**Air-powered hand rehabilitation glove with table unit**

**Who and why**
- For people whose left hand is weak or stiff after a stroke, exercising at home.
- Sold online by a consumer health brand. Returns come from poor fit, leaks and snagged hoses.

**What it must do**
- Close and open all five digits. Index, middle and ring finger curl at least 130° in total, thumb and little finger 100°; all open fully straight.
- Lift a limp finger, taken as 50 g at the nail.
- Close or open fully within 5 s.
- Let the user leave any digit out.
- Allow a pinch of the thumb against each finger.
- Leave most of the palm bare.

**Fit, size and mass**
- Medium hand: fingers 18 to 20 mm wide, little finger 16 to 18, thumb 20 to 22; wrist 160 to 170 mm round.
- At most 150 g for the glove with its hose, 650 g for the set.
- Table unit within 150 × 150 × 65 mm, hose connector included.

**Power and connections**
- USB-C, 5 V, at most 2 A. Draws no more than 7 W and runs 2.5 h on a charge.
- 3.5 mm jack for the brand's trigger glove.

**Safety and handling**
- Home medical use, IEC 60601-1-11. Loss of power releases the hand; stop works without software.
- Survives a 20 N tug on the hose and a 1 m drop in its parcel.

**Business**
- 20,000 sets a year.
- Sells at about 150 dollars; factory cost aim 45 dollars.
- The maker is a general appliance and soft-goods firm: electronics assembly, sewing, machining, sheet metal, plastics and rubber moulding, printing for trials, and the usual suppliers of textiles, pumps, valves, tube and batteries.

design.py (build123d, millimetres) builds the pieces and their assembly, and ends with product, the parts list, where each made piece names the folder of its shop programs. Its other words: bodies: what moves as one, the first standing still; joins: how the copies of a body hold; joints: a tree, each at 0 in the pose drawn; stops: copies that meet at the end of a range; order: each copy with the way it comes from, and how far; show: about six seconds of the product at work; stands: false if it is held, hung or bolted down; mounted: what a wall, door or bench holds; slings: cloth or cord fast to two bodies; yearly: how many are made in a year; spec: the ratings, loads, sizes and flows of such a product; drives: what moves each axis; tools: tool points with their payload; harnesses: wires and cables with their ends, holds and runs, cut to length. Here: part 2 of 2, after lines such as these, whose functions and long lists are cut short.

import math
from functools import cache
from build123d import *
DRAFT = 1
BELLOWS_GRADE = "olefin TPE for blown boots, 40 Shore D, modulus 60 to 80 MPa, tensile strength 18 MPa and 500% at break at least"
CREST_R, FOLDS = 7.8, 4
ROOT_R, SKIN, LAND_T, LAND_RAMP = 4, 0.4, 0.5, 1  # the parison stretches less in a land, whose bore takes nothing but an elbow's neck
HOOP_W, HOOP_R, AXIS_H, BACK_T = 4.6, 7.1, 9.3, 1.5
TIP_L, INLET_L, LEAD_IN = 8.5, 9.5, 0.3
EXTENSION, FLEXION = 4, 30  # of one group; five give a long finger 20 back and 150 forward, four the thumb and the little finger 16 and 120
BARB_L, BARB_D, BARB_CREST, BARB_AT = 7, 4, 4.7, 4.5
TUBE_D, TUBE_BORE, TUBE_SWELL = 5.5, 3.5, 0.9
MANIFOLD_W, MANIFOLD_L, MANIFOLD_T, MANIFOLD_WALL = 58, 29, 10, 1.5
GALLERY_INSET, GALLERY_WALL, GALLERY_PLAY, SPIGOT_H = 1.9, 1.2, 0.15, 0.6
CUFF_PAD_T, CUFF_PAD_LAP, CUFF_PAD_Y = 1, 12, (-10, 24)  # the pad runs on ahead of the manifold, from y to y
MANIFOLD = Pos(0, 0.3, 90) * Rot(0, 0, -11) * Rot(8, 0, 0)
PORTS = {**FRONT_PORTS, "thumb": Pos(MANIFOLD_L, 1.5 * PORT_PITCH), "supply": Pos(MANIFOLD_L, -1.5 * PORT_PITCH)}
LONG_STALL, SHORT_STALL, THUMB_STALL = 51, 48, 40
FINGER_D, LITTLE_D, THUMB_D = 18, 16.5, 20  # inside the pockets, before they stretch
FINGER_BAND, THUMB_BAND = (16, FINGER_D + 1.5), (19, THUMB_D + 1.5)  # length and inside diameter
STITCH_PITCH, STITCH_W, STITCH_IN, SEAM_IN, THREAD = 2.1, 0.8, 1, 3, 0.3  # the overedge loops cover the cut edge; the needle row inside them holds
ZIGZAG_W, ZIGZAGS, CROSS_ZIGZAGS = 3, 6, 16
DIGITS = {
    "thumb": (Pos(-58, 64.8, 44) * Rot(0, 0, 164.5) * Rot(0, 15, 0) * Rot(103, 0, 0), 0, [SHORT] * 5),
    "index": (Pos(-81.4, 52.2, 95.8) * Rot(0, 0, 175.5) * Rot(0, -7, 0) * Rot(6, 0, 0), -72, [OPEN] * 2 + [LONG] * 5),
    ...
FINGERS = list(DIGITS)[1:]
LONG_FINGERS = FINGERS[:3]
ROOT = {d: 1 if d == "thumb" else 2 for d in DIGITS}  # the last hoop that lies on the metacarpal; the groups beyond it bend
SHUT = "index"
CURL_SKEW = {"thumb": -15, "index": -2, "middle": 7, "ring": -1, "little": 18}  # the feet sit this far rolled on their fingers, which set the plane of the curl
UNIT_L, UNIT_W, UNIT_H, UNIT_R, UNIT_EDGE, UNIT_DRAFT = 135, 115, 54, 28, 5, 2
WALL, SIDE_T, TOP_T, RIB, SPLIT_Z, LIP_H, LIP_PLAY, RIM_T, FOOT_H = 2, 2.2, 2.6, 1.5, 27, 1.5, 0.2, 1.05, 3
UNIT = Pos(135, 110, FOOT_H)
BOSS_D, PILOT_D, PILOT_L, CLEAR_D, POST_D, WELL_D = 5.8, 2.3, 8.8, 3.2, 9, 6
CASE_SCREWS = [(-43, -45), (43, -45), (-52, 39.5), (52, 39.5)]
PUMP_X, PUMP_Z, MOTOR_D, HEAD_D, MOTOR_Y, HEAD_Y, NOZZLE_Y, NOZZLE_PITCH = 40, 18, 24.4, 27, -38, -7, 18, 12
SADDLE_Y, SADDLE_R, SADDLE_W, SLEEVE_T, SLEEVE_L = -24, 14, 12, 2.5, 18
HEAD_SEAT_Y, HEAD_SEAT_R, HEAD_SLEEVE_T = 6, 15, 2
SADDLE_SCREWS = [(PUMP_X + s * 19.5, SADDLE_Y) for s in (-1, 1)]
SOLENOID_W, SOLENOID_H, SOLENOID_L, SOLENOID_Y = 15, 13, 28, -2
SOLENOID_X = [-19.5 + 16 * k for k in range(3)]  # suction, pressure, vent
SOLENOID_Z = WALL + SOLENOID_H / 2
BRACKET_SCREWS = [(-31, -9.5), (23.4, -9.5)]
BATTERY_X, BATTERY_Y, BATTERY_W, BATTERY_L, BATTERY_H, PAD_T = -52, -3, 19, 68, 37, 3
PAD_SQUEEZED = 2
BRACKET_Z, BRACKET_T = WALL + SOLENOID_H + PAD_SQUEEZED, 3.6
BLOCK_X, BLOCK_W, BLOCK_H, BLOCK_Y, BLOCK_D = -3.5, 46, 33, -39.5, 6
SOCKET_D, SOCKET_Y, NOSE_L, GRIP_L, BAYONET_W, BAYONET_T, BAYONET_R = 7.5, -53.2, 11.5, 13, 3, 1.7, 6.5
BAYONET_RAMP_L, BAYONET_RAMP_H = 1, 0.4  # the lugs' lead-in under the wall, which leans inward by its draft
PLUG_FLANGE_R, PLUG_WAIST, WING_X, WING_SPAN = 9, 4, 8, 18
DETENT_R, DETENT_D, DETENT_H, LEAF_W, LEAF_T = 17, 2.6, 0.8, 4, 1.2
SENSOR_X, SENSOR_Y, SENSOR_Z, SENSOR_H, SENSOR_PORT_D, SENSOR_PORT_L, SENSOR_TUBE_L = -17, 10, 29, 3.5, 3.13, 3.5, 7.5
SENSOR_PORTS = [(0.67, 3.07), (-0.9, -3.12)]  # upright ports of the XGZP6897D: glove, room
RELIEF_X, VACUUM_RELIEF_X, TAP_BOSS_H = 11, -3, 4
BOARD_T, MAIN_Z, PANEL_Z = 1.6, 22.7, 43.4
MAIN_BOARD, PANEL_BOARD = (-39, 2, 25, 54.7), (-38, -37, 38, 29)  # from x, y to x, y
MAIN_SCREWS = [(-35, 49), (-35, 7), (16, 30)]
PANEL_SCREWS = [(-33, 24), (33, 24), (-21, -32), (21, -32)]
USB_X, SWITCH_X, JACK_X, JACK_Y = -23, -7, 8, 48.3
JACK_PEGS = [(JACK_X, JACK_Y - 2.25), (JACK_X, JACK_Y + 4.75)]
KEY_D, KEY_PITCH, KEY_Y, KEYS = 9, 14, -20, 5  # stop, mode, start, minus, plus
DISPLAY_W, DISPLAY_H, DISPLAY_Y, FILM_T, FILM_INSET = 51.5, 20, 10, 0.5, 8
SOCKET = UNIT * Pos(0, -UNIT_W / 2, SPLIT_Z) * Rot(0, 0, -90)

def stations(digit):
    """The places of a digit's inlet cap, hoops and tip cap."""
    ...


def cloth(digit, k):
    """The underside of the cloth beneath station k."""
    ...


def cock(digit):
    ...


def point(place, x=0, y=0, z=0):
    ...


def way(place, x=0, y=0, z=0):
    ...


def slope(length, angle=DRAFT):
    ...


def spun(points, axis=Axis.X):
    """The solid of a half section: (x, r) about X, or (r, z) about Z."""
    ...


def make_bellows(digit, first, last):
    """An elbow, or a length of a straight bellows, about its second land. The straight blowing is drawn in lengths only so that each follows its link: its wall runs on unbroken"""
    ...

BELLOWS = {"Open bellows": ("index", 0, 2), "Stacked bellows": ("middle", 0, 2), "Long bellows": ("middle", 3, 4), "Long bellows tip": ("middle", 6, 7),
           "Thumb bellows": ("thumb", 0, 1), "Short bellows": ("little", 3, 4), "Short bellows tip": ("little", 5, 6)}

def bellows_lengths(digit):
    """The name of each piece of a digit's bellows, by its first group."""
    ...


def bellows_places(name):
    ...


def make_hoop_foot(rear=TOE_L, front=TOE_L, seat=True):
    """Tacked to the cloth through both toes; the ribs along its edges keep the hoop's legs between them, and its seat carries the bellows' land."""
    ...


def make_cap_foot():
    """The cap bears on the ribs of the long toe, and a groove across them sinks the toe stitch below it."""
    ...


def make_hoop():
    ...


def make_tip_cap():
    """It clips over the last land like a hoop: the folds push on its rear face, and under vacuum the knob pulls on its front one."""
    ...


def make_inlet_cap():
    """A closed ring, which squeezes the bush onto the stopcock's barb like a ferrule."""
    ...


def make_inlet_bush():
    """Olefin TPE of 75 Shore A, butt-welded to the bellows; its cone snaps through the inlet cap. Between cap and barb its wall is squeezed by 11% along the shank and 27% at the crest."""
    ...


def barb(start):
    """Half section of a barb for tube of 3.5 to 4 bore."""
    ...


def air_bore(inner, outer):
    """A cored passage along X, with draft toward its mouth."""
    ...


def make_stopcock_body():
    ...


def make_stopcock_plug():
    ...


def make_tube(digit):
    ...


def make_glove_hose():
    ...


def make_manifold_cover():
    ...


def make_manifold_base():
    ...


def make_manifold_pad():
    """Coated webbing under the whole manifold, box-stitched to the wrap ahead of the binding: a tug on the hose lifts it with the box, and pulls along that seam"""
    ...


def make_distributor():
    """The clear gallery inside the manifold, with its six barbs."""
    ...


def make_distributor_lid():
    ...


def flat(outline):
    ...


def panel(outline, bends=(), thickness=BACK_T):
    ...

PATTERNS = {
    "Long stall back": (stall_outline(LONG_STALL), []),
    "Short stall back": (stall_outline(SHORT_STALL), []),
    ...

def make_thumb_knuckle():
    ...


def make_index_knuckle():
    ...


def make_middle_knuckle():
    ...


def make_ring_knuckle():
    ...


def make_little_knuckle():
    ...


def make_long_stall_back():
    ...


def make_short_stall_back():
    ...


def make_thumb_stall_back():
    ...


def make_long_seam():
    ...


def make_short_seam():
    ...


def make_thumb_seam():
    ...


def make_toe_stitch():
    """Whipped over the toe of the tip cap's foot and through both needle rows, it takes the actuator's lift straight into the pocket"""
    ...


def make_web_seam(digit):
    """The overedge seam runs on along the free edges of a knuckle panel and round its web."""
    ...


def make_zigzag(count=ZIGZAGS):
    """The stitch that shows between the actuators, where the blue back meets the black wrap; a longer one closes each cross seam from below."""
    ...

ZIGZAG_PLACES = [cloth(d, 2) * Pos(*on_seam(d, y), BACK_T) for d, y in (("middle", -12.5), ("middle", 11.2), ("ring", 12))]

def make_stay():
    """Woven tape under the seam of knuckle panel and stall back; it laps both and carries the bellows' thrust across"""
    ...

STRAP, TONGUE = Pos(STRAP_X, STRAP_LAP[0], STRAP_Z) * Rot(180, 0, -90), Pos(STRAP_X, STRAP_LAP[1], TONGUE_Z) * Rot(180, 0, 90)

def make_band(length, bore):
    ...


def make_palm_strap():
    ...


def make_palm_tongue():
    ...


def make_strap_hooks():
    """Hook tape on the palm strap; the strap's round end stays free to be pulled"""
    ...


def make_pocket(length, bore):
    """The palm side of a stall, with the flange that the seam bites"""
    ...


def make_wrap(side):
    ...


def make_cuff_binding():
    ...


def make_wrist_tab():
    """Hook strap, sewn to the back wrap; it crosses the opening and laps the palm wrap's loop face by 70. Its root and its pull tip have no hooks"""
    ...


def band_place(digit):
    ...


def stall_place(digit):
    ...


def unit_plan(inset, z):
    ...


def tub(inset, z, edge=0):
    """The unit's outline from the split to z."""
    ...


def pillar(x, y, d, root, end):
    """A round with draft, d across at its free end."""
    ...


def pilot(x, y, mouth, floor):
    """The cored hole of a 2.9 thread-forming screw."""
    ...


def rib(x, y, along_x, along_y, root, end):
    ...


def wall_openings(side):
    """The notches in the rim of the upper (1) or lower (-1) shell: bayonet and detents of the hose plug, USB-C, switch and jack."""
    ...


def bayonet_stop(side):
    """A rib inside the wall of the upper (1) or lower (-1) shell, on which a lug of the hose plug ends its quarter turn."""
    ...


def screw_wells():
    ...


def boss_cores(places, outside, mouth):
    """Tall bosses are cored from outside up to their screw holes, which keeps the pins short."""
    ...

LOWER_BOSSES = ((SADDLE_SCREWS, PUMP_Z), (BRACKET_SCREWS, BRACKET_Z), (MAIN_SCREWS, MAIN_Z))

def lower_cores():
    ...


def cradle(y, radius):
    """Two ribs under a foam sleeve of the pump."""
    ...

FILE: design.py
def make_lower_shell():
    bosses = [(*p, z) for places, z in LOWER_BOSSES for p in places]
    with BuildPart() as part:
        add([tub(0, 0, UNIT_EDGE), tub(RIM_T + LIP_PLAY, SPLIT_Z + LIP_H, LEAD_IN)])
        add(tub(SIDE_T, WALL, UNIT_EDGE - WALL), mode=Mode.SUBTRACT)
        extrude(unit_plan(SIDE_T, SPLIT_Z), amount=LIP_H, mode=Mode.SUBTRACT)
        add(wall_openings(-1), mode=Mode.SUBTRACT)
        add([cradle(SADDLE_Y, SADDLE_R), cradle(HEAD_SEAT_Y, HEAD_SEAT_R), bayonet_stop(-1)])
        add([*[pillar(x, y, POST_D, WALL, SPLIT_Z) for x, y in CASE_SCREWS], *[pillar(x, y, BOSS_D, 1.5, z) for x, y, z in bosses]])
        for s in (-1, 1):
            add(rib(BATTERY_X + s * (BATTERY_W + RIB + 0.5) / 2, BATTERY_Y, RIB, 40, 1.5, 13))
            add(rib(BATTERY_X - 0.5, BATTERY_Y + s * (BATTERY_L + RIB + 0.4) / 2, 7, RIB, WALL, 12))
            add([rib(BLOCK_X + s * (BLOCK_W / 2 - 0.6), y, 4, RIB, WALL, 14) for y in (BLOCK_Y - BLOCK_D - RIB / 2 - 0.2, BLOCK_Y + WALL + RIB / 2 + 0.2)])
            add(rib(BLOCK_X + s * (BLOCK_W + RIB + 0.4) / 2, BLOCK_Y + (WALL - BLOCK_D) / 2, RIB, BLOCK_D + WALL + 1, WALL, 14))
            add([rib(x, SOLENOID_Y + s * (SOLENOID_L + RIB + 0.3) / 2, 10, RIB, WALL, WALL + 2) for x in SOLENOID_X])
        add([rib(PUMP_X - 6, y, 7, RIB, WALL, PUMP_Z - 6) for y in (MOTOR_Y - RIB / 2 - 0.25, NOZZLE_Y + RIB / 2 + 0.25)])
        add(rib(SWITCH_X - 7.5, MAIN_BOARD[3] - 0.9, RIB, 3, 2.2, MAIN_Z))
        add([*screw_wells(), *lower_cores(), *[pilot(x, y, z, z - PILOT_L) for x, y, z in bosses]], mode=Mode.SUBTRACT)
        with Locations(*[(x, y, SPLIT_Z - WALL / 2) for x, y in CASE_SCREWS]):
            Cylinder(CLEAR_D / 2, WALL, mode=Mode.SUBTRACT)
        with BuildSketch(Plane((-10, 34, 0))):
            with GridLocations(5, 0, 7, 1):
                SlotOverall(20, 2, rotation=90)
        extrude(amount=WALL, mode=Mode.SUBTRACT)
    return part.part


def make_upper_shell():
    ceiling = UNIT_H - TOP_T
    bosses = [(*p, SPLIT_Z) for p in CASE_SCREWS] + [(*p, PANEL_Z + BOARD_T) for p in PANEL_SCREWS]
    with BuildPart() as part:
        add(tub(0, UNIT_H, UNIT_EDGE))
        add([tub(SIDE_T, ceiling, UNIT_EDGE - WALL), tub(RIM_T, SPLIT_Z + LIP_H + 0.2), wall_openings(1)], mode=Mode.SUBTRACT)
        extrude(unit_plan(FILM_INSET - 0.2, UNIT_H), amount=-FILM_T, mode=Mode.SUBTRACT)
        add([pillar(x, y, BOSS_D, ceiling, z) for x, y, z in bosses])
        add([*boss_cores(CASE_SCREWS, UNIT_H + 1, SPLIT_Z), *[pilot(x, y, z, min(z + PILOT_L, ceiling + 0.7)) for x, y, z in bosses]], mode=Mode.SUBTRACT)
        add([rib(BATTERY_X, BATTERY_Y + s * 15, 14, RIB, ceiling, WALL + BATTERY_H + PAD_SQUEEZED) for s in (-1, 0, 1)])
        add([rib(BLOCK_X + s * 12, BLOCK_Y - BLOCK_D / 2, RIB, BLOCK_D, ceiling, WALL + BLOCK_H + 0.2) for s in (-1, 1)])  # these keep the air block down
        add([rib(PUMP_X + x, HEAD_SEAT_Y, *size, ceiling, PUMP_Z + HEAD_SEAT_R) for x, size in ((0, (RIB, 12)), (2, (4, RIB)))])  # and these the pump's head
        add(bayonet_stop(1))
        with Locations((0, KEY_Y, ceiling - 1.25)):
            with GridLocations(KEY_PITCH, 9, KEYS - 1, 2):
                Cylinder(1, 2.5)
        with BuildSketch(Plane.XY.offset(ceiling)):
            with Locations((0, DISPLAY_Y)):
                RectangleRounded(DISPLAY_W, DISPLAY_H, 0.6)
            with Locations((0, KEY_Y)):
                with GridLocations(KEY_PITCH, 0, KEYS, 1):
                    Circle(KEY_D / 2 + 0.3)
        extrude(amount=TOP_T, mode=Mode.SUBTRACT)
    return part.part


def oblong(width, height, radius, y=0):
    return [(sx * width / 2, y + sy * height / 2, radius) for sx, sy in ((-1, -1), (1, -1), (1, 1), (-1, 1))]


FILM = oblong(UNIT_L - 2 * FILM_INSET, UNIT_W - 2 * FILM_INSET, UNIT_R - FILM_INSET)
FILM_WINDOW, WINDOW = (oblong(DISPLAY_W + lap, DISPLAY_H + lap, 3, DISPLAY_Y) for lap in (10.4, 10))
BATTERY_PAD, VALVE_PAD = oblong(10, 40, 1), oblong(45, 5, 1)


def make_front_film():
    with BuildPart() as part:
        with BuildSketch():
            add(flat(FILM))
            add(flat(FILM_WINDOW), mode=Mode.SUBTRACT)
            with Locations((0, KEY_Y)):
                with GridLocations(KEY_PITCH, 0, KEYS, 1):
                    Circle(KEY_D / 2 + 0.5, mode=Mode.SUBTRACT)
        extrude(amount=FILM_T)
    return part.part


def make_display_window():
    return panel(WINDOW, thickness=FILM_T)


def make_battery_pad():
    return panel(BATTERY_PAD, thickness=PAD_T)


def make_valve_pad():
    return panel(VALVE_PAD, thickness=PAD_T)


def make_keypad():
    with BuildPart() as part:
        with BuildSketch():
            with GridLocations(KEY_PITCH, 0, KEYS, 1):
                Circle(KEY_D / 2)
        extrude(amount=TOP_T + 1.4)
        fillet(part.edges().group_by(Axis.Z)[-1], 1)
        with BuildSketch():
            RectangleRounded(KEYS * KEY_PITCH + 2, 15, 3)
            with GridLocations(KEY_PITCH, 9, KEYS - 1, 2):
                Circle(0.8, mode=Mode.SUBTRACT)
        extrude(amount=-1)
    return part.part


def block_plan(inset, y):
    with BuildSketch(Plane((BLOCK_X, y, WALL + BLOCK_H / 2), (1, 0, 0), (0, -1, 0))) as sketch:
        RectangleRounded(BLOCK_W - 2 * inset, BLOCK_H - 2 * inset, 4 - inset)
    return sketch.sketch


def rearward(x, y, z):
    return Pos(x, y, z) * Rot(0, 0, 90)


def make_air_block():
    """The socket of the hose plug, and the chamber that joins it to the valves and the sensor."""
    depth, r = BLOCK_Y - BLOCK_D - SOCKET_Y, SOCKET_D / 2
    with BuildPart() as part:
        extrude(block_plan(0, BLOCK_Y), amount=BLOCK_D, taper=DRAFT)
        extrude(block_plan(WALL, BLOCK_Y), amount=BLOCK_D - WALL, taper=DRAFT, mode=Mode.SUBTRACT)
        with Locations(rearward(0, SOCKET_Y, SPLIT_Z)):
            add(spun([(0, 0), (0, r + WALL), (depth, r + WALL + slope(depth)), (depth, 0)]))
            add(spun([(0, 0), (0, r + 0.6), (1, r + 0.04), (depth + WALL, r - 0.04), (depth + WALL, 0)]), mode=Mode.SUBTRACT)
    return part.part


BLOCK_BARBS = [rearward(x, BLOCK_Y + WALL, SOLENOID_Z) for x in SOLENOID_X]  # their tubes are shut in between the lid and the valves
RELIEF, VACUUM_RELIEF, SENSOR_TAP = TAPS = [rearward(x, BLOCK_Y + WALL + TAP_BOSS_H, z) for x, z in ((RELIEF_X, SPLIT_Z), (VACUUM_RELIEF_X, SPLIT_Z), (SENSOR_X + SENSOR_PORTS[0][0], SENSOR_Z))]


def nipple():
    return spun([(0, 0), *barb(0)])


def make_air_block_lid():
    with BuildPart() as part:
        extrude(block_plan(0, BLOCK_Y), amount=-WALL, taper=DRAFT)
        extrude(block_plan(WALL + 0.1, BLOCK_Y), amount=SPIGOT_H)
        with Locations(*BLOCK_BARBS):
            add(spun([(0, 0), (0, BARB_D / 2 + 0.25), (BARB_L - 1, BARB_D / 2 + 0.1), (BARB_L, BARB_D / 2 - 0.1), (BARB_L, 0)]))
            add(air_bore(-WALL - SPIGOT_H, BARB_L), mode=Mode.SUBTRACT)
        with Locations(*TAPS):
            add(spun([(-TAP_BOSS_H, 0), (-TAP_BOSS_H, 3.7), (0, 3.6), (0, 0)]))
            add(spun([(-7, 0), (-7, 1.94), (-LEAD_IN, 2), (0, 2 + LEAD_IN), (0, 0)]), mode=Mode.SUBTRACT)
    return part.part


def make_hose_plug():
    """A quarter turn brings the lugs onto their stops and the wings level; there the pip of a leaf drops into a hole of the wall, and about 0.15 N m frees it."""
    nose, groove = SOCKET_D / 2 - 0.15, 2.53  # groove of an O-ring 5 x 1.5
    with BuildPart() as part:
        add(spun([(-NOSE_L, 0), (-NOSE_L, nose - 0.5), (0.5 - NOSE_L, nose), (1.5 - NOSE_L, nose), (1.5 - NOSE_L, groove), (3.5 - NOSE_L, groove), (3.5 - NOSE_L, nose), (0.1, nose),
                  (0.1, PLUG_FLANGE_R), (2, PLUG_FLANGE_R), (3.5, 4.6), (GRIP_L - 2, 4.2), (GRIP_L - 1, 4.8), (GRIP_L, 4.2), *barb(GRIP_L)]))
        with BuildSketch(Plane.XZ):
            lug = [(-BAYONET_T, BAYONET_W / 2), (-BAYONET_RAMP_H, BAYONET_W / 2), (0, BAYONET_W / 2 - BAYONET_RAMP_L)]
            with Locations((-SIDE_T - LIP_PLAY, 0)):
                Polygon(*[(x, -z) for x, z in lug], *lug[::-1], align=None)
        extrude(amount=BAYONET_R, both=True)
        with BuildSketch(Plane.YZ.offset(0.1)):
            SlotCenterPoint((-DETENT_R / 2, 0), (0, 0), LEAF_W)
        extrude(amount=LEAF_T)
        with Locations((0, -DETENT_R, 0)):
            add(spun([(0.1, 0), (0.1, DETENT_D / 2), (-DETENT_H, DETENT_D / 2 - DETENT_H - 0.1), (-DETENT_H, 0)]))
        with BuildSketch():
            with Locations((WING_X, 0)):
                RectangleRounded(8, WING_SPAN, 3)
        extrude(amount=WALL / 2, both=True)
        add([air_bore(PLUG_WAIST, GRIP_L + BARB_L), air_bore(PLUG_WAIST, -NOSE_L)], mode=Mode.SUBTRACT)
    return part.part


def make_pump_saddle():
    reach = SADDLE_SCREWS[1][0] - PUMP_X
    with BuildPart() as part:
        add(spun([(-SADDLE_W / 2, SADDLE_R), (SADDLE_W / 2, SADDLE_R), (SADDLE_W / 2 - 0.3, SADDLE_R + WALL), (0.3 - SADDLE_W / 2, SADDLE_R + WALL)]), rotation=(0, 0, 90))
        split(bisect_by=Plane.XY)
        with BuildSketch():
            SlotCenterToCenter(2 * reach, 8)
            Rectangle(2 * SADDLE_R + WALL, SADDLE_W, mode=Mode.SUBTRACT)
            with GridLocations(2 * reach, 0, 2, 1):
                Circle(CLEAR_D / 2, mode=Mode.SUBTRACT)
        extrude(amount=WALL)
    return part.part


def make_valve_bracket():
    with BuildPart() as part:
        with BuildSketch():
            SlotCenterPoint((Vector(BRACKET_SCREWS[0]) + Vector(BRACKET_SCREWS[1])) / 2, BRACKET_SCREWS[1], 6.6)
            with Locations(*BRACKET_SCREWS):
                Circle(CLEAR_D / 2, mode=Mode.SUBTRACT)
        extrude(amount=BRACKET_T, taper=DRAFT)
    return part.part


def bare_board(outline, screws, pegs=()):
    x0, y0, x1, y1 = outline
    with BuildPart() as part:
        with BuildSketch():
            with Locations((x0, y0)):
                Rectangle(x1 - x0, y1 - y0, align=Align.MIN)
            for at in (*screws, *pegs):
                with Locations(at):
                    Circle(0.75 if at in pegs else CLEAR_D / 2, mode=Mode.SUBTRACT)
        extrude(amount=BOARD_T)
    return part.part


def make_main_board():
    return bare_board(MAIN_BOARD, MAIN_SCREWS, JACK_PEGS)


def make_panel_board():
    return bare_board(PANEL_BOARD, PANEL_SCREWS)


# Bought parts

NOZZLES = [rearward(PUMP_X + s * NOZZLE_PITCH / 2, NOZZLE_Y, PUMP_Z) for s in (1, -1)]  # inlet, outlet
SENSOR = Pos(SENSOR_X, SENSOR_Y, MAIN_Z + BOARD_T)
SENSOR_PORT = SENSOR * Pos(*SENSOR_PORTS[0], SENSOR_H)
ELBOW_R, NIPPLE_COLLAR = 2.5, 1
ELBOW = SENSOR_PORT * Pos(0, 0, SENSOR_TUBE_L + ELBOW_R) * Rot(0, 0, -90)
SOLENOIDS = [rearward(x, SOLENOID_Y, SOLENOID_Z) for x in SOLENOID_X]


def make_pump():
    with BuildPart() as part:
        with Locations(rearward(PUMP_X, 0, PUMP_Z)):
            add(spun([(MOTOR_Y, 0), (MOTOR_Y, MOTOR_D / 2 - 1), (MOTOR_Y + 1, MOTOR_D / 2), (HEAD_Y, MOTOR_D / 2), (HEAD_Y + 1, HEAD_D / 2), (NOZZLE_Y - 1, HEAD_D / 2), (NOZZLE_Y, HEAD_D / 2 - 1), (NOZZLE_Y, 0)]))
        with Locations(*NOZZLES):
            add(nipple())
            add(air_bore(-2, BARB_L), mode=Mode.SUBTRACT)
    return part.part


def make_solenoid(ways):
    """Glove port toward -x, pump port toward +x; a three-way valve has its port to the room on top."""
    with BuildPart() as part:
        Box(SOLENOID_L, SOLENOID_W, SOLENOID_H)
        fillet(part.edges().filter_by(Axis.X), 1)
        with PolarLocations(SOLENOID_L / 2, 2):
            add(nipple())
            add(air_bore(-2, BARB_L), mode=Mode.SUBTRACT)
        if ways == 3:
            add(spun([(0.8, SOLENOID_H / 2), (1.52, SOLENOID_H / 2), (1.52, SOLENOID_H / 2 + 4), (0.8, SOLENOID_H / 2 + 4)], Axis.Z))
    return part.part


def make_silencer():
    return spun([(1.5, 0), (3.2, 0), (3.2, 6), (2.5, 7), (0, 7), (0, 5), (1.5, 5)], Axis.Z)


def make_relief_valve():
    return spun([(-5, 1), (-5, 1.92), (0, 1.97), (0, 4), (13, 4), (14, 3), (14, 0), (2, 0), (2, 1)])


def make_sensor_nipple():
    return spun([(-5, 1), (-5, 1.92), (0, 1.97), (0, 3), (NIPPLE_COLLAR, 3), *barb(NIPPLE_COLLAR)[:-1], (NIPPLE_COLLAR + BARB_L, 1)])


def small_barb():
    """An upright barb for tube of 2.5 bore."""
    crest, neck = SENSOR_PORT_D / 2, SENSOR_PORT_D / 2 - 0.3
    return spun([(0.45, 0), (neck, 0), (neck, SENSOR_PORT_L / 2), (crest, SENSOR_PORT_L / 2), (neck, SENSOR_PORT_L), (0.45, SENSOR_PORT_L)], Axis.Z)


def make_pressure_sensor():
    """Without its leads"""
    with BuildPart() as part:
        Box(7, 11, SENSOR_H, align=(Align.CENTER, Align.CENTER, Align.MIN))
        with Locations(*[(x, y, SENSOR_H) for x, y in SENSOR_PORTS]):
            add(small_barb())
    return part.part


def make_sensor_elbow():
    with BuildPart() as part:
        Box(2 * ELBOW_R, 2 * ELBOW_R, 2 * ELBOW_R)
        add([Pos(ELBOW_R) * nipple(), Pos(0, 0, -ELBOW_R) * Rot(180, 0, 0) * small_barb()])
        add(air_bore(-1, ELBOW_R + BARB_L), mode=Mode.SUBTRACT)
        Cylinder(0.45, ELBOW_R, align=(Align.CENTER, Align.CENTER, Align.MAX), mode=Mode.SUBTRACT)
    return part.part


def make_battery():
    with BuildPart() as part:
        Box(BATTERY_W, BATTERY_L, BATTERY_H, align=(Align.CENTER, Align.CENTER, Align.MIN))
        fillet(part.edges().filter_by(Axis.Y), 7)
    return part.part


def make_sleeve(bore, wall, length):
    return spun([(0, bore / 2), (length, bore / 2), (length, bore / 2 + wall), (0, bore / 2 + wall)])


def make_screw(length):
    with BuildPart() as part:
        add(spun([(0, -length), (0.3, -length), (1.45, 2.3 - length), (1.45, 0), (2.75, 0), (2.75, 1.4), (1.8, 2.4), (0, 2.4)], Axis.Z))
        with Locations((0, 0, 2.4)):
            Box(2.8, 0.6, 2.6, mode=Mode.SUBTRACT)
            Box(0.6, 2.8, 2.6, mode=Mode.SUBTRACT)
    return part.part


def make_foot():
    return spun([(0, 0), (5, 0), (4.2, -FOOT_H), (0, -FOOT_H)], Axis.Z)


def make_o_ring():
    with BuildPart() as part:
        Torus(3.25, 0.75)
    return part.part


SCREWS = [Pos(x, y, z) for places, z in ((SADDLE_SCREWS, PUMP_Z + WALL), (BRACKET_SCREWS, BRACKET_Z + BRACKET_T), (MAIN_SCREWS, MAIN_Z + BOARD_T)) for x, y in places]
SCREWS += [Pos(x, y, SPLIT_Z - WALL) * Rot(180, 0, 0) for x, y in CASE_SCREWS]


def copies(piece, places):
    return [place * piece for place in places]


if __name__ == "__main__":
    assembly = Compound(children=[
        Location() * make_wrap(1),  # Back wrap-1
        Location() * make_wrap(-1),  # Palm wrap-1
        Location() * make_cuff_binding(),  # Cuff binding-1
        Location() * make_wrist_tab(),  # Wrist tab-1
        STRAP * make_palm_strap(),  # Palm strap-1
        STRAP * make_strap_hooks(),  # Strap hooks-1
        TONGUE * make_palm_tongue(),  # Palm tongue-1
        cloth("thumb", 1) * make_thumb_knuckle(),  # Thumb knuckle-1
        cloth("index", 2) * make_index_knuckle(),  # Index knuckle-1
        cloth("middle", 2) * make_middle_knuckle(),  # Middle knuckle-1
        cloth("ring", 2) * make_ring_knuckle(),  # Ring knuckle-1
        cloth("little", 2) * make_little_knuckle(),  # Little knuckle-1
        *copies(make_long_stall_back(), map(stall_place, LONG_FINGERS)),  # Long stall back
        stall_place("little") * make_short_stall_back(),  # Short stall back-1
        stall_place("thumb") * make_thumb_stall_back(),  # Thumb stall back-1
        *copies(make_pocket(LONG_STALL, FINGER_D), map(stall_place, LONG_FINGERS)),  # Long pocket
        stall_place("little") * make_pocket(SHORT_STALL, LITTLE_D),  # Short pocket-1
        stall_place("thumb") * make_pocket(THUMB_STALL, THUMB_D),  # Thumb pocket-1
        *copies(make_long_seam(), map(stall_place, LONG_FINGERS)),  # Long seam
        stall_place("little") * make_short_seam(),  # Short seam-1
        stall_place("thumb") * make_thumb_seam(),  # Thumb seam-1
        cloth("index", 2) * make_web_seam("index"),  # Index web seam-1
        cloth("middle", 2) * make_web_seam("middle"),  # Middle web seam-1
        cloth("ring", 2) * make_web_seam("ring"),  # Ring web seam-1
        cloth("little", 2) * make_web_seam("little"),  # Little web seam-1
        *copies(make_zigzag(), ZIGZAG_PLACES),  # Zigzag
        *copies(make_zigzag(CROSS_ZIGZAGS), [stall_place(d) * Pos(0, 0, -THREAD) for d in DIGITS]),  # Cross seam
        *copies(make_toe_stitch(), [stations(d)[-1] for d in DIGITS]),  # Toe stitch
        band_place("thumb") * make_band(*THUMB_BAND),  # Thumb band-1
        *copies(make_band(*FINGER_BAND), map(band_place, FINGERS)),  # Finger band
        *copies(make_stay(), map(stall_place, DIGITS)),  # Stay
        *copies(make_cap_foot(), [place for d in DIGITS for place in (stations(d)[0], stations(d)[-1] * Rot(0, 0, 180))]),  # Cap foot
        *copies(make_hoop_foot(), [place for d in DIGITS for place in stations(d)[1:-1]]),  # Hoop foot
        *copies(make_inlet_bush(), [stations(d)[0] for d in DIGITS]),  # Inlet bush
        *copies(make_inlet_cap(), [stations(d)[0] for d in DIGITS]),  # Inlet cap
        *copies(make_hoop(), [place for d in DIGITS for place in stations(d)[1:-1]]),  # Hoop
        *copies(make_tip_cap(), [stations(d)[-1] for d in DIGITS]),  # Tip cap
        *copies(make_bellows(*BELLOWS["Thumb bellows"]), bellows_places("Thumb bellows")),  # Thumb bellows
        *copies(make_bellows(*BELLOWS["Open bellows"]), bellows_places("Open bellows")),  # Open bellows
        *copies(make_bellows(*BELLOWS["Stacked bellows"]), bellows_places("Stacked bellows")),  # Stacked bellows
        *copies(make_bellows(*BELLOWS["Long bellows"]), bellows_places("Long bellows")),  # Long bellows
        *copies(make_bellows(*BELLOWS["Short bellows"]), bellows_places("Short bellows")),  # Short bellows
        *copies(make_bellows(*BELLOWS["Long bellows tip"]), bellows_places("Long bellows tip")),  # Long bellows tip
        *copies(make_bellows(*BELLOWS["Short bellows tip"]), bellows_places("Short bellows tip")),  # Short bellows tip
        *copies(make_stopcock_body(), map(cock, DIGITS)),  # Stopcock body
        *copies(make_stopcock_plug(), [cock(d) * Rot(0, 0, -90 * (d == SHUT)) for d in DIGITS]),  # Stopcock plug
        Location() * make_tube("thumb"),  # Thumb tube-1
        Location() * make_tube("index"),  # Index tube-1
        Location() * make_tube("middle"),  # Middle tube-1
        Location() * make_tube("ring"),  # Ring tube-1
        Location() * make_tube("little"),  # Little tube-1
        MANIFOLD * Pos(0, 0, -MANIFOLD_T / 2 - CUFF_PAD_T) * make_manifold_pad(),  # Manifold pad-1
        MANIFOLD * make_manifold_base(),  # Manifold base-1
        MANIFOLD * make_distributor(),  # Distributor-1
        MANIFOLD * make_distributor_lid(),  # Distributor lid-1
        MANIFOLD * make_manifold_cover(),  # Manifold cover-1
        UNIT * make_lower_shell(),  # Lower shell-1
        UNIT * make_upper_shell(),  # Upper shell-1
        UNIT * Pos(0, 0, UNIT_H - FILM_T) * make_front_film(),  # Front film-1
        UNIT * Pos(0, 0, UNIT_H - FILM_T) * make_display_window(),  # Display window-1
        UNIT * Pos(0, KEY_Y, UNIT_H - TOP_T) * make_keypad(),  # Keypad-1
        UNIT * Pos(0, 0, PANEL_Z) * make_panel_board(),  # Panel board-1

        UNIT * Pos(0, 0, MAIN_Z) * make_main_board(),  # Main board-1
        UNIT * SENSOR * make_pressure_sensor(),  # Pressure sensor-1
        UNIT * SENSOR_PORT * Rot(0, -90, 0) * make_sleeve(SENSOR_PORT_D - 0.5, 0.95, SENSOR_TUBE_L),  # Sensor tube-1
        UNIT * ELBOW * make_sensor_elbow(),  # Sensor elbow-1
        UNIT * SENSOR_TAP * make_sensor_nipple(),  # Sensor nipple-1
        UNIT * make_air_block(),  # Air block-1
        UNIT * make_air_block_lid(),  # Air block lid-1
        UNIT * RELIEF * make_relief_valve(),  # Relief valve-1
        UNIT * VACUUM_RELIEF * make_relief_valve(),  # Vacuum relief valve-1
        *copies(make_sleeve(BARB_D, 0.85, SOLENOID_Y - SOLENOID_L / 2 - BLOCK_Y - WALL), [UNIT * place for place in BLOCK_BARBS]),  # Valve tube
        *copies(make_solenoid(3), [UNIT * place for place in SOLENOIDS[:2]]),  # Reversing valve
        UNIT * SOLENOIDS[2] * make_solenoid(2),  # Vent valve-1
        *copies(make_silencer(), [UNIT * place * Pos(0, 0, SOLENOID_H / 2) for place in SOLENOIDS[:2]]),  # Silencer
        UNIT * Pos(SOLENOID_X[1], BRACKET_SCREWS[0][1], WALL + SOLENOID_H) * make_valve_pad(),  # Valve pad-1
        UNIT * Pos(0, 0, BRACKET_Z) * make_valve_bracket(),  # Valve bracket-1
        UNIT * make_pump(),  # Pump-1
        UNIT * rearward(PUMP_X, SADDLE_Y - SLEEVE_L / 2, PUMP_Z) * make_sleeve(MOTOR_D - 0.1, SLEEVE_T, SLEEVE_L),  # Pump sleeve-1
        UNIT * rearward(PUMP_X, HEAD_SEAT_Y - SLEEVE_L / 2, PUMP_Z) * make_sleeve(HEAD_D - 0.1, HEAD_SLEEVE_T, SLEEVE_L),  # Head sleeve-1
        UNIT * Pos(PUMP_X, SADDLE_Y, PUMP_Z) * make_pump_saddle(),  # Pump saddle-1
        UNIT * Pos(BATTERY_X, BATTERY_Y, WALL) * make_battery(),  # Battery-1
        UNIT * Pos(BATTERY_X, BATTERY_Y, WALL + BATTERY_H) * make_battery_pad(),  # Battery pad-1
        *copies(make_screw(9.5), [UNIT * place for place in SCREWS]),  # Screw
        *copies(make_screw(8), [UNIT * Pos(x, y, PANEL_Z) * Rot(180, 0, 0) for x, y in PANEL_SCREWS]),  # Panel screw
        *copies(make_foot(), [UNIT * Pos(x, y) for x, y in CASE_SCREWS]),  # Foot
        SOCKET * make_hose_plug(),  # Hose plug-1
        SOCKET * Pos(2.5 - NOSE_L) * Rot(0, 90, 0) * make_o_ring(),  # O-ring-1
        Location() * make_glove_hose(),  # Glove hose-1
    ])


def made(material, finish, *names, **more):
    return {name: {"folder": name.lower().replace(" ", "_"), "material": material, "finish": finish, **more} for name in names}


def put(copy, toward=None, travel=30, **more):
    return {"put": copy if isinstance(copy, list) else [copy], **({"from": list(toward), "travel": travel} if toward else {}), **more}


def numbered(name, first, last):
    return [f"{name}-{k}" for k in range(first, last + 1)]


BLUE, BLACK = "#2f5be0 fabric", "black plastic"
STOPCOCK = "three-way medical stopcock to order, third port a plain vent hole, plug ports flared to 2.8 mm, quarter turn by hand, polycarbonate and polyethylene, 4 mm barbs"
pieces = {
    **made("fabric", "black fabric", "Back wrap", "Palm wrap", "Palm tongue", "Manifold pad"),
    **made("fabric", BLUE, *PATTERNS, "Finger band", "Thumb band", "Palm strap", "Long pocket", "Short pocket", "Thumb pocket"),
    **made("HDPE", BLACK, "Inlet cap", "Hoop", "Tip cap", "Hoop foot", "Cap foot"),
    **made("TPE", BLACK, "Inlet bush"),
    **made("LDPE", BLACK, *BELLOWS, grade=BELLOWS_GRADE, flexible=True),
    **made("PC", "clear", "Distributor", "Distributor lid"),
    "Stopcock body": {"bought": STOPCOCK, "material": "PC", "finish": "clear"},
    "Stopcock plug": {"bought": STOPCOCK, "material": "HDPE", "finish": "white plastic"},
    "Stay": {"bought": "woven polyester stay tape 10 wide, cut to 30", "material": "fabric", "finish": BLUE},
    "Strap hooks": {"bought": "hook tape 15 wide, cut to 40", "material": "fabric", "finish": "black fabric"},
    **made("ABS", "#2b2b2e plastic", "Manifold base", "Manifold cover"),
    "Zigzag": {"bought": "polyester thread Tex 40, sewn as a zigzag seam", "material": "fabric", "finish": "black fabric"},
    "Toe stitch": {"bought": "polyester thread Tex 40, 0.3 m, sewn as a whip stitch", "material": "fabric", "finish": "black fabric"},
    "Cross seam": {"bought": "polyester thread Tex 40, 0.2 m, sewn as a zigzag seam", "material": "fabric", "finish": BLUE},
    **{f"{d.title()} web seam": {"bought": f"polyester thread Tex 40, sewn as the overedge seam of the {d} web", "material": "fabric", "finish": BLUE} for d in FINGERS},
    "Cuff binding": {"bought": "elastic binding tape 6 wide, cut to length", "material": "fabric", "finish": "black fabric"},
    **{f"{n} seam": {"bought": f"polyester thread Tex 40, {metres} m, sewn as an overedge seam with safety stitch", "material": "fabric", "finish": BLUE} for n, metres in (("Long", 2.4), ("Short", 2), ("Thumb", 1.7))},
    **{f"{d.title()} tube": {"bought": f"soft PU air tube 5.5 x 3.5, cut for the {d}", "material": "TPU", "finish": "#161616 plastic", "tube": TUBE_D} for d in DIGITS},
    **made("ABS", "white plastic", "Lower shell", "Upper shell", "Air block", "Air block lid", "Pump saddle", "Valve bracket"),
    **made("PC", BLACK, "Front film"),
    **made("PC", "clear", "Display window"),
    **made("silicone", "grey rubber", "Keypad"),
    **made("acetal (POM)", "white plastic", "Hose plug"),
    **made("foam", "black foam", "Battery pad", "Valve pad"),
    **made("FR4", "green plastic", "Main board", "Panel board"),
    "Glove hose": {"bought": "soft PU air tube 5.5 x 3.5, 1.2 m", "material": "TPU", "finish": "#161616 plastic", "tube": TUBE_D},
    "Wrist tab": {"bought": "hook strap 25 wide with plain root and pull tip", "material": "fabric", "finish": "black fabric"},
    "Pump": {"bought": "diaphragm air pump with 370 motor, 3.7 V 4.5 W, 4 l/min, +100/-60 kPa", "finish": "steel", "grams": 65},
    "Reversing valve": {"bought": "miniature solenoid air valve 3/2, 3.7 V 0.9 W", "finish": "zinc steel", "grams": 17},
    "Vent valve": {"bought": "miniature solenoid air valve 2/2, open at rest, 3.7 V 0.9 W", "finish": "zinc steel", "grams": 16},
    "Relief valve": {"bought": "spring relief valve +90 kPa, 4 mm spigot", "finish": "brass", "grams": 4},
    "Vacuum relief valve": {"bought": "spring vacuum relief valve -55 kPa, 4 mm spigot", "finish": "brass", "grams": 4},
    "Sensor nipple": {"bought": "brass hose barb 4 mm, 4 mm spigot", "finish": "brass", "grams": 1},
    "Sensor elbow": {"bought": "barbed reducing elbow 4 to 3 mm", "material": "PP", "finish": "white plastic"},
    "Sensor tube": {"bought": "silicone tube 4.5 x 2.5, cut to length", "material": "silicone", "finish": "white rubber", "tube": 4.5},
    "Silencer": {"bought": "sintered PE filter and silencer, 3 mm push-on", "material": "HDPE", "finish": "white plastic"},
    "Pressure sensor": {"bought": "pressure sensor XGZP6897D, -100 to +200 kPa, I2C", "finish": BLACK, "grams": 1},
    "Battery": {"bought": "lithium-ion pack 1S2P 18650, 3.7 V 5.2 Ah, with protection board and thermistor", "finish": "blue plastic", "grams": 98},
    "Valve tube": {"bought": "silicone tube 5 x 3, cut to length", "material": "silicone", "finish": "white rubber", "tube": 5},
    "Pump sleeve": {"bought": "EPDM foam tube 24 x 2.5, cut to length", "material": "foam", "finish": "black foam"},
    "Head sleeve": {"bought": "EPDM foam tube 27 x 2, cut to length", "material": "foam", "finish": "black foam"},
    "Screw": {"bought": "TAPPING 2.9x9.5"},
    "Panel screw": {"bought": "TAPPING 2.9x8"},
    "Foot": {"bought": "FOOT 10x3"},
    "O-ring": {"bought": "ORING 5x1.5"},
}
bodies, joins, joints, slings, drives, stops, flows, tools = {"hand": ["Back wrap-1"]}, [], [], [], [], [], [], []
backing, sewing, tacking, fitting, counts = [], [], [], [], {}

# One air channel drives all the groups: pressure on the mean section of the folds, at the bellows' height over the cloth
# The folds take their share, which grows faster than their bend
# Rated is the least that is left over the range, closing at the relief valve's +90 kPa or opening at the controller's -50; peak is what is left at half curl
# A digit bends all along about the cloth's outer facing, which the feet are tacked to, and cannot move one group alone
VACUUM_BAR, RELIEF_BAR, PUMP_BAR, STROKE_SECONDS = 0.5, 0.9, 1, 4
NM_PER_BAR = 0.1 * math.pi * ((CREST_R + ROOT_R - SKIN) / 2) ** 2 * AXIS_H / 1000
FOLD_RATE, FOLD_HARDENING = 0.00095, 60  # N m a degree, and the angle at which it has doubled


def net_torque(digit, bar, angle):
    """What air at that pressure has left for the finger when a group is bent so far."""
    folds = FOLD_RATE * angle * (1 + (angle / FOLD_HARDENING) ** 2)
    return round((bar * NM_PER_BAR - folds) * math.cos(math.radians(CURL_SKEW[digit])), 3)


def next_copy(name):
    counts[name] = counts.get(name, 0) + 1
    return f"{name}-{counts[name]}"


for n, (digit, (_, _, groups)) in enumerate(DIGITS.items(), 1):
    root, at = ROOT[digit], stations(digit)
    holders = [f"Inlet cap-{n}", *[next_copy("Hoop") for _ in groups[1:]], f"Tip cap-{n}"]
    lengths = [next_copy(name) for name in bellows_lengths(digit).values()]
    folds = lengths[:1] * root + lengths[1:]
    links = ["hand" if k <= root else f"{digit} link {k - root}" for k in range(len(holders))]
    feet = [next_copy("Cap foot"), *[next_copy("Hoop foot") for _ in groups[1:]], next_copy("Cap foot")]
    bush = f"Inlet bush-{n}"
    # Bush and elbow are butt-welded on a ring-shaped hot plate, in the open and 2.3 or more from a fold. The bare bellows is leak-tested; then its caps and hoops clip on
    joins += [[bush, lengths[0], "weld"], *[[*lengths[:2], "weld"]] * (digit != "thumb"), [holders[0], bush, "snap"], *[[holder, foot, "snap"] for holder, foot in zip(holders, feet)]]
    build = [put(lengths[-1]), *[put(c, way(at[root], -1), 10) for c in lengths[-2::-1]], *[put(c, way(at[0], -1), 14) for c in (bush, holders[0])]]
    build += [put(holder, way(place, z=1), 18) for holder, place in zip(holders[1:], at[1:])]
    for k, (length, _) in enumerate(groups):
        joins += [[holders[k + 1], c, "snap"] for c in dict.fromkeys(folds[k:k + 2])]
        if k >= root:
            name = f"{digit} {k + 1 - root}"
            bodies[links[k + 1]] = [holders[k + 1], folds[k], feet[k + 1]]
            joints.append({"name": name, "type": "hinge", "on": links[k], "moves": links[k + 1], "at": point(at[k], length / 2, 0, -AXIS_H),
                           "axis": way(at[k] * Rot(CURL_SKEW[digit], 0, 0), y=1), "range": [-EXTENSION, FLEXION], "flexes": folds[k]})
            drives.append({"joint": name, "by": [holders[k], folds[k]], "rated": min(net_torque(digit, RELIEF_BAR, FLEXION), net_torque(digit, VACUUM_BAR, EXTENSION)),
                           "peak": net_torque(digit, RELIEF_BAR, FLEXION / 2), "speed": (EXTENSION + FLEXION) / STROKE_SECONDS})
    tools.append({"on": holders[-1], "at": point(at[-1], 0, 0, -AXIS_H), "payload_kg": 0.05})  # the glove has no rated load; this is a limp finger's weight

    size = {"thumb": "Thumb", "little": "Short"}.get(digit, "Long")
    knuckle, back, seam, pocket = f"{digit.title()} knuckle-1", *[next_copy(f"{size} {name}") for name in ("stall back", "seam", "pocket")]
    band, stay, cross, stitch = map(next_copy, ("Thumb band" if digit == "thumb" else "Finger band", "Stay", "Cross seam", "Toe stitch"))
    webs = [f"{digit.title()} web seam-1"] * (digit in FINGERS)
    first, second, mouth, stall, tip = *links[root + 1:root + 3], *links[-3:]
    for body, cloths in ((first, [knuckle, *webs]), (second, [band, stay]), (mouth, [cross]), (stall, [back, pocket, seam]), (tip, [stitch])):
        bodies[body] += cloths
    slings += [[knuckle, "hand", second], [stay, first if mouth == second else mouth, stall], *[[c, mouth, tip] for c in (back, pocket)], [seam, stall, tip], *[[c, first, stall] for c in (band, cross)]]
    on_wrap = 0 if digit == "thumb" else root
    joins += [[knuckle, c, "sew"] for c in ("Back wrap-1", band, stay, *webs, *feet[on_wrap:root + 3])]
    joins += [[back, c, "sew"] for c in (seam, stay, pocket, *feet[-3:])] + [[stitch, c, "sew"] for c in (back, pocket, seam, feet[-1])]
    joins += [[seam, pocket, "sew"], [band, pocket, "sew"], *[[cross, c, "sew"] for c in (knuckle, back, stay, pocket)]] + [["Back wrap-1", c, "sew"] for c in feet[:on_wrap]]
    # All cloth is sewn before a hard part goes on. The bare feet are then tacked on a glove machine, whose slim post stands inside the finger, and the actuators snap on last
    backing += [put(knuckle, way(at[root], 1, 0, 1)), put(stay, way(at[root + 2], z=-1), 5), put(back, way(at[root + 3], z=1)), put(cross, in_place="threaded")]
    sewing += [put(band, way(at[root + 1], z=-1), 16), put(pocket, way(at[root + 3], 1, 0, -1), 25), *[put(c, in_place="threaded") for c in (seam, *webs)]]
    tacking += [*[put(foot, way(place, z=1), 5) for foot, place in zip(feet, at)], put(stitch, in_place="threaded")]

    body, plug, valve = f"Stopcock body-{n}", f"Stopcock plug-{n}", f"{digit} valve"
    opened = 90 * (digit == SHUT)
    bodies[f"{digit} handle"] = [plug]
    joints.append({"name": valve, "type": "hinge", "on": "hand", "moves": f"{digit} handle", "at": cock(digit).position, "axis": way(cock(digit), z=1), "range": [opened - 90, opened], "holds_by": [plug, body]})
    stops += [{"joint": valve, "at": end, "between": [plug, body]} for end in (opened - 90, opened)]
    # Stopcock and tubes hold by their barbs
    joins += [[body, bush, "press"], *[[f"{digit.title()} tube-1", c, "press"] for c in (body, "Distributor-1")]]
    flows.append({"of": "air", "bar": PUMP_BAR, "in": point(MANIFOLD * PORTS["supply"], BARB_L), "out": point(at[-1], 3), "open": {valve: opened}, "shut": {valve: opened - 90}, "bore": 1.5})
    fitting += [{"group": f"{digit} actuator", "steps": [*build, put([body, plug], way(at[0], -1), 15)]}, put(f"@{digit} actuator", way(at[root + 2], z=1), 40)]

# The two wraps are sewn together on the thumb's side only; on the other the tab's hooks close them. The palm strap hooks onto its tongue
# Welded plastics are drawn as welded, without their energy directors
joins += [["Palm wrap-1", "Back wrap-1", "sew"], ["Cuff binding-1", "Back wrap-1", "sew"], ["Cuff binding-1", "Palm wrap-1", "sew"], ["Manifold pad-1", "Back wrap-1", "sew"], ["Manifold base-1", "Manifold pad-1", "sew"],
          ["Distributor lid-1", "Distributor-1", "weld"], ["Manifold cover-1", "Manifold base-1", "glue"], ["Strap hooks-1", "Palm strap-1", "sew"],
          ["Air block lid-1", "Air block-1", "weld"], ["Pump sleeve-1", "Pump-1", "press"], ["Head sleeve-1", "Pump-1", "press"], ["Pump saddle-1", "Pump sleeve-1", "clamp"], ["Battery pad-1", "Battery-1", "glue"],
          ["Valve pad-1", "Valve bracket-1", "glue"], ["Keypad-1", "Upper shell-1", "press"], ["Front film-1", "Upper shell-1", "glue"], ["Display window-1", "Upper shell-1", "glue"], ["Pressure sensor-1", "Main board-1", "solder"]]
joins += [["Glove hose-1", c, "press"] for c in ("Distributor-1", "Hose plug-1")] + [[c, "Back wrap-1", "sew"] for c in numbered("Zigzag", 1, 3)]
joins += [[f"Zigzag-{k}", f"{d.title()} knuckle-1", "sew"] for k in (1, 2, 3) for d in FINGERS[k - 1:k + 1]]
TAPPED = ["Relief valve-1", "Vacuum relief valve-1", "Sensor nipple-1"]
joins += [[c, "Back wrap-1", "sew"] for c in ("Wrist tab-1", "Palm strap-1", "Palm tongue-1")] + [[c, "Air block lid-1", "glue"] for c in TAPPED]
joins += [["Sensor tube-1", c, "press"] for c in ("Pressure sensor-1", "Sensor elbow-1")] + [["Hose plug-1", "Lower shell-1", "snap"]]
VALVES = ["Reversing valve-1", "Reversing valve-2", "Vent valve-1"]
joins += [[f"Valve tube-{k}", c, "press"] for k, valve in enumerate(VALVES, 1) for c in (valve, "Air block lid-1")]
joins += [[f"Silencer-{k}", f"Reversing valve-{k}", "press"] for k in (1, 2)] + [[c, "Lower shell-1", "glue"] for c in numbered("Foot", 1, 4)]
UP, DOWN, REAR, FRONT, LIFT = (0, 0, 1), (0, 0, -1), (0, 1, 0), (0, -1, 0), way(MANIFOLD, z=1)
# Seams and tapes are sewn in place, and tubes pushed on end by end
order = [
    put("Back wrap-1"), put("Palm tongue-1", DOWN), {"group": "strap", "steps": [put("Palm strap-1"), put("Strap hooks-1", UP)]}, put("@strap", DOWN),
    *backing, put(numbered("Zigzag", 1, 3), in_place="threaded"), *sewing,
    put("Palm wrap-1", DOWN), put("Wrist tab-1", in_place="wound"), put("Cuff binding-1", in_place="wound"), put("Manifold pad-1", LIFT),
    *tacking, put("Manifold base-1", LIFT), *fitting,
    # The gallery lies loose while its tubes are pushed on
    {"group": "gallery", "steps": [put("Distributor-1"), put("Distributor lid-1", LIFT)]}, put("@gallery", LIFT),
    *[put(f"{d.title()} tube-1", in_place="threaded") for d in DIGITS], put("Manifold cover-1", LIFT),
    {"group": "valve set", "steps": [put("Air block-1"), put("Air block lid-1", REAR), put(TAPPED, REAR), put(numbered("Valve tube", 1, 3), REAR), put(VALVES, REAR), put(numbered("Silencer", 1, 2), UP)]},
    {"group": "bracket", "steps": [put("Valve bracket-1"), put("Valve pad-1", DOWN)]},
    {"group": "pump", "steps": [put("Pump-1"), put("Pump sleeve-1", FRONT), put("Head sleeve-1", REAR)]},
    {"group": "controller", "steps": [put("Main board-1"), put("Pressure sensor-1", UP), put("Sensor tube-1", UP), put("Sensor elbow-1", UP)]},
    {"group": "lid", "steps": [put("Upper shell-1"), put("Keypad-1", DOWN, 40), put("Panel board-1", DOWN), put(numbered("Panel screw", 1, 4), DOWN), put("Front film-1", UP), put("Display window-1", UP)]},
    {"group": "unit", "steps": [
        put("Lower shell-1"), put("@valve set", UP, 40), put("@bracket", UP), put("@pump", UP, 40), put("Pump saddle-1", UP), put(numbered("Screw", 1, 4), UP, 40),
        put("Battery-1", UP, 40), put("Battery pad-1", UP), put("@controller", UP), put(numbered("Screw", 5, 7), UP),
        put("@lid", UP, 40), put(numbered("Screw", 8, 11), DOWN, 40), put(numbered("Foot", 1, 4), DOWN)]},
    put("@unit", REAR),
    {"group": "plug", "steps": [put("Hose plug-1"), put("O-ring-1", REAR)]},
    put("@plug", FRONT, 20, turn={"at": SOCKET.position, "axis": FRONT, "angle": 90}),
    put("Glove hose-1", in_place="threaded"),
]


def inside(*points):
    return [list(point(UNIT, *p)) for p in points]


def on_main(reference):
    return {"board": "Main board-1", "ref": reference}


def lead(name, reference, end, at, via, wires, keyed=None, holds=None):
    """The wires from a unit to its plug on the main board; wires: net, size and colour, amps."""
    return {"name": name, "after": "Screw-7", "ends": {"plug": {**on_main(reference), **({"keyed": keyed} if keyed else {})}, "unit": {"at": inside(at)[0], "row": [1, 0, 0], **end}},
            "holds": holds or {}, "runs": [{"via": ["unit", *via, "plug"], "cover": "twisted"}],
            "wires": [[net, f"plug.{pin}", f"unit.{pin}", size, amps] for pin, (net, size, amps) in enumerate(wires, 1)]}


def hose(name, ends, via, length, after, d=5):
    """ends: each copy with the root of its barb."""
    return {"name": name, "after": after, "ends": {key: {"on": copy, "by": "fitting", "at": list(point(root, 0.5)), "out": list(way(root, 1))} for key, (copy, root) in zip("ab", ends)},
            "runs": [["a", length, *via, "b"]], "cables": [{"kind": f"silicone hose {d}x{d - 2}", "d": d, "from": "a", "to": "b"}]}


# Rails: VBUS, 5 V 2 A from USB-C, feeds the charger, which pauses during a session, and, by two Schottky diodes, VRAW; without it the pack feeds VRAW, 3.7 V, behind a 2.5 A fuse.
# VLOGIC is VRAW behind the main switch; +3V3 comes from it by a regulator, 0.1 A, for controller, sensor and panel. VSYS, 2 A at most, is VRAW behind Q1 and Q9, which conduct only while RUN is high.
# Pump 1.2 A: Q5, J6, pump lead. Suction, pressure and vent valves 0.25 A each: Q2 to Q4, J3 to J5, their leads. Pressure sensor: I2C, on the board.
# Keys and display: J7, panel cable. RUN is a latch on the panel that only the start key sets; the controller can only read it.
# The stop key, the main switch, or an open supply, ground or RUN core of the panel cable drops RUN: pump and valves lose VSYS, and the vent falls open. All of it
harnesses = [
    lead("Battery lead", "J2", {"on": "Battery-1", "by": "lead", "out": REAR}, (BATTERY_X + 5, BATTERY_Y + BATTERY_L / 2, 31), [50, *inside((-42, 40, 35), (-36, 30, 39))],
         [("PACK", "AWG22 red", 1.8), ("NTC", "AWG26 white", 0.001), ("GND", "AWG22 black", 1.8)]),
    lead("Pump lead", "J6", {"on": "Pump-1", "by": "solder", "out": FRONT, "pitch": 3}, (PUMP_X - 6, MOTOR_Y, PUMP_Z + 6), [36, *inside((35, -44, 30), (38, -36, 35)), "saddle", 46, *inside((30, -4, 39))],
         [("VSYS", "AWG24 red", 1.2), ("PUMP_LOW", "AWG24 black", 1.2)],
         holds={"saddle": {"by": "tape", "on": "Pump saddle-1", "at": inside((PUMP_X, SADDLE_Y, PUMP_Z + SADDLE_R + WALL + 1.5))[0], "along": REAR}}),
    *[lead(f"{net.title()} valve lead", f"J{k + 3}", {"on": VALVES[k], "by": "lead", "out": UP}, (x, SOLENOID_Y - 12.5, WALL + SOLENOID_H), [48, *inside((8 * k - 6, -14, 29), (8 * k - 5, -2, 38))],
           [("VSYS", "AWG26 red", 0.25), (f"{net}_LOW", f"AWG26 {colour}", 0.25)], keyed=f"{colour} housing")
      for k, (net, x, colour) in enumerate((("SUCTION", SOLENOID_X[0] + 5, "blue"), ("PRESSURE", SOLENOID_X[1] + 4, "yellow"), ("VENT", SOLENOID_X[2], "black")))],
    {"name": "Panel cable", "after": "Screw-7", "ends": {"main": on_main("J7"), "panel": {"board": "Panel board-1", "ref": "J1"}},
     "runs": [["main", 120, *inside((25, 36, 39), (50, 25, 40), (56, 5, 45)), "panel"]],
     "wires": [[net, f"main.{pin}", f"panel.{pin}", f"AWG28 {colour}", 0.08]
               for pin, (net, colour) in enumerate((("+3V3", "red"), ("GND", "black"), ("CLK", "yellow"), ("DIO", "green"), ("RUN", "white")), 1)]},
    hose("Suction hose", [(VALVES[0], UNIT * SOLENOIDS[0] * Pos(SOLENOID_L / 2)), ("Pump-1", UNIT * NOZZLES[0])], inside((13, 49, 12)), 113, after="Pump saddle-1"),
    hose("Pressure hose", [(VALVES[1], UNIT * SOLENOIDS[1] * Pos(SOLENOID_L / 2)), ("Pump-1", UNIT * NOZZLES[1])], inside((15, 46, 13)), 85, after="Pump saddle-1"),
    hose("Sensor hose", [("Sensor nipple-1", UNIT * SENSOR_TAP * Pos(NIPPLE_COLLAR)), ("Sensor elbow-1", UNIT * ELBOW * Pos(ELBOW_R))], [], 43.3, after="Screw-7"),
]


def curl(angle, *digits):
    """Joint values that bend each group of these digits by angle."""
    return {f"{d} {k + 1}": angle for d in digits or DIGITS for k in range(len(DIGITS[d][2]) - ROOT[d])}


def cocks(*opened):
    """Joint values that open these digits' stopcocks and shut the others."""
    return {f"{d} valve": 90 * ((d == SHUT) - (d not in opened)) for d in DIGITS}


product = {
    "name": "Pneumatic hand rehabilitation glove",
    "yearly": 20000,
    "pieces": pieces, "bodies": bodies, "joins": joins, "joints": joints, "stops": stops, "slings": slings, "drives": drives, "tools": tools, "order": order, "harnesses": harnesses,
    "show": [{"move": move, "seconds": seconds} for move, seconds in (
        (cocks("index"), 0.3), (curl(17, "index"), 0.7), (curl(0), 0.6), (cocks(*DIGITS), 0.3), (curl(20), 1), (curl(0), 0.8),
        (cocks("ring"), 0.3), (curl(28, "ring"), 1.2), (cocks("ring", "thumb"), 0.3), (curl(14, "thumb"), 0.5), (curl(0), 1), (cocks(*DIGITS), 0.3))],
    "stands": False, "mounted": ["Back wrap-1", "Lower shell-1"],  # the wearer's hand carries the glove, and the unit stands loose on its feet
    "spec": {"grams": 560, "volts": 5, "watts": 7, "run_hours": 2.5, "flows": flows,
             "loads": [*[{"in": c, "bar": 1.1} for c in ("Air block-1", "Distributor-1")], {"joint": "middle valve", "newton_metres": 0.1}]},
}
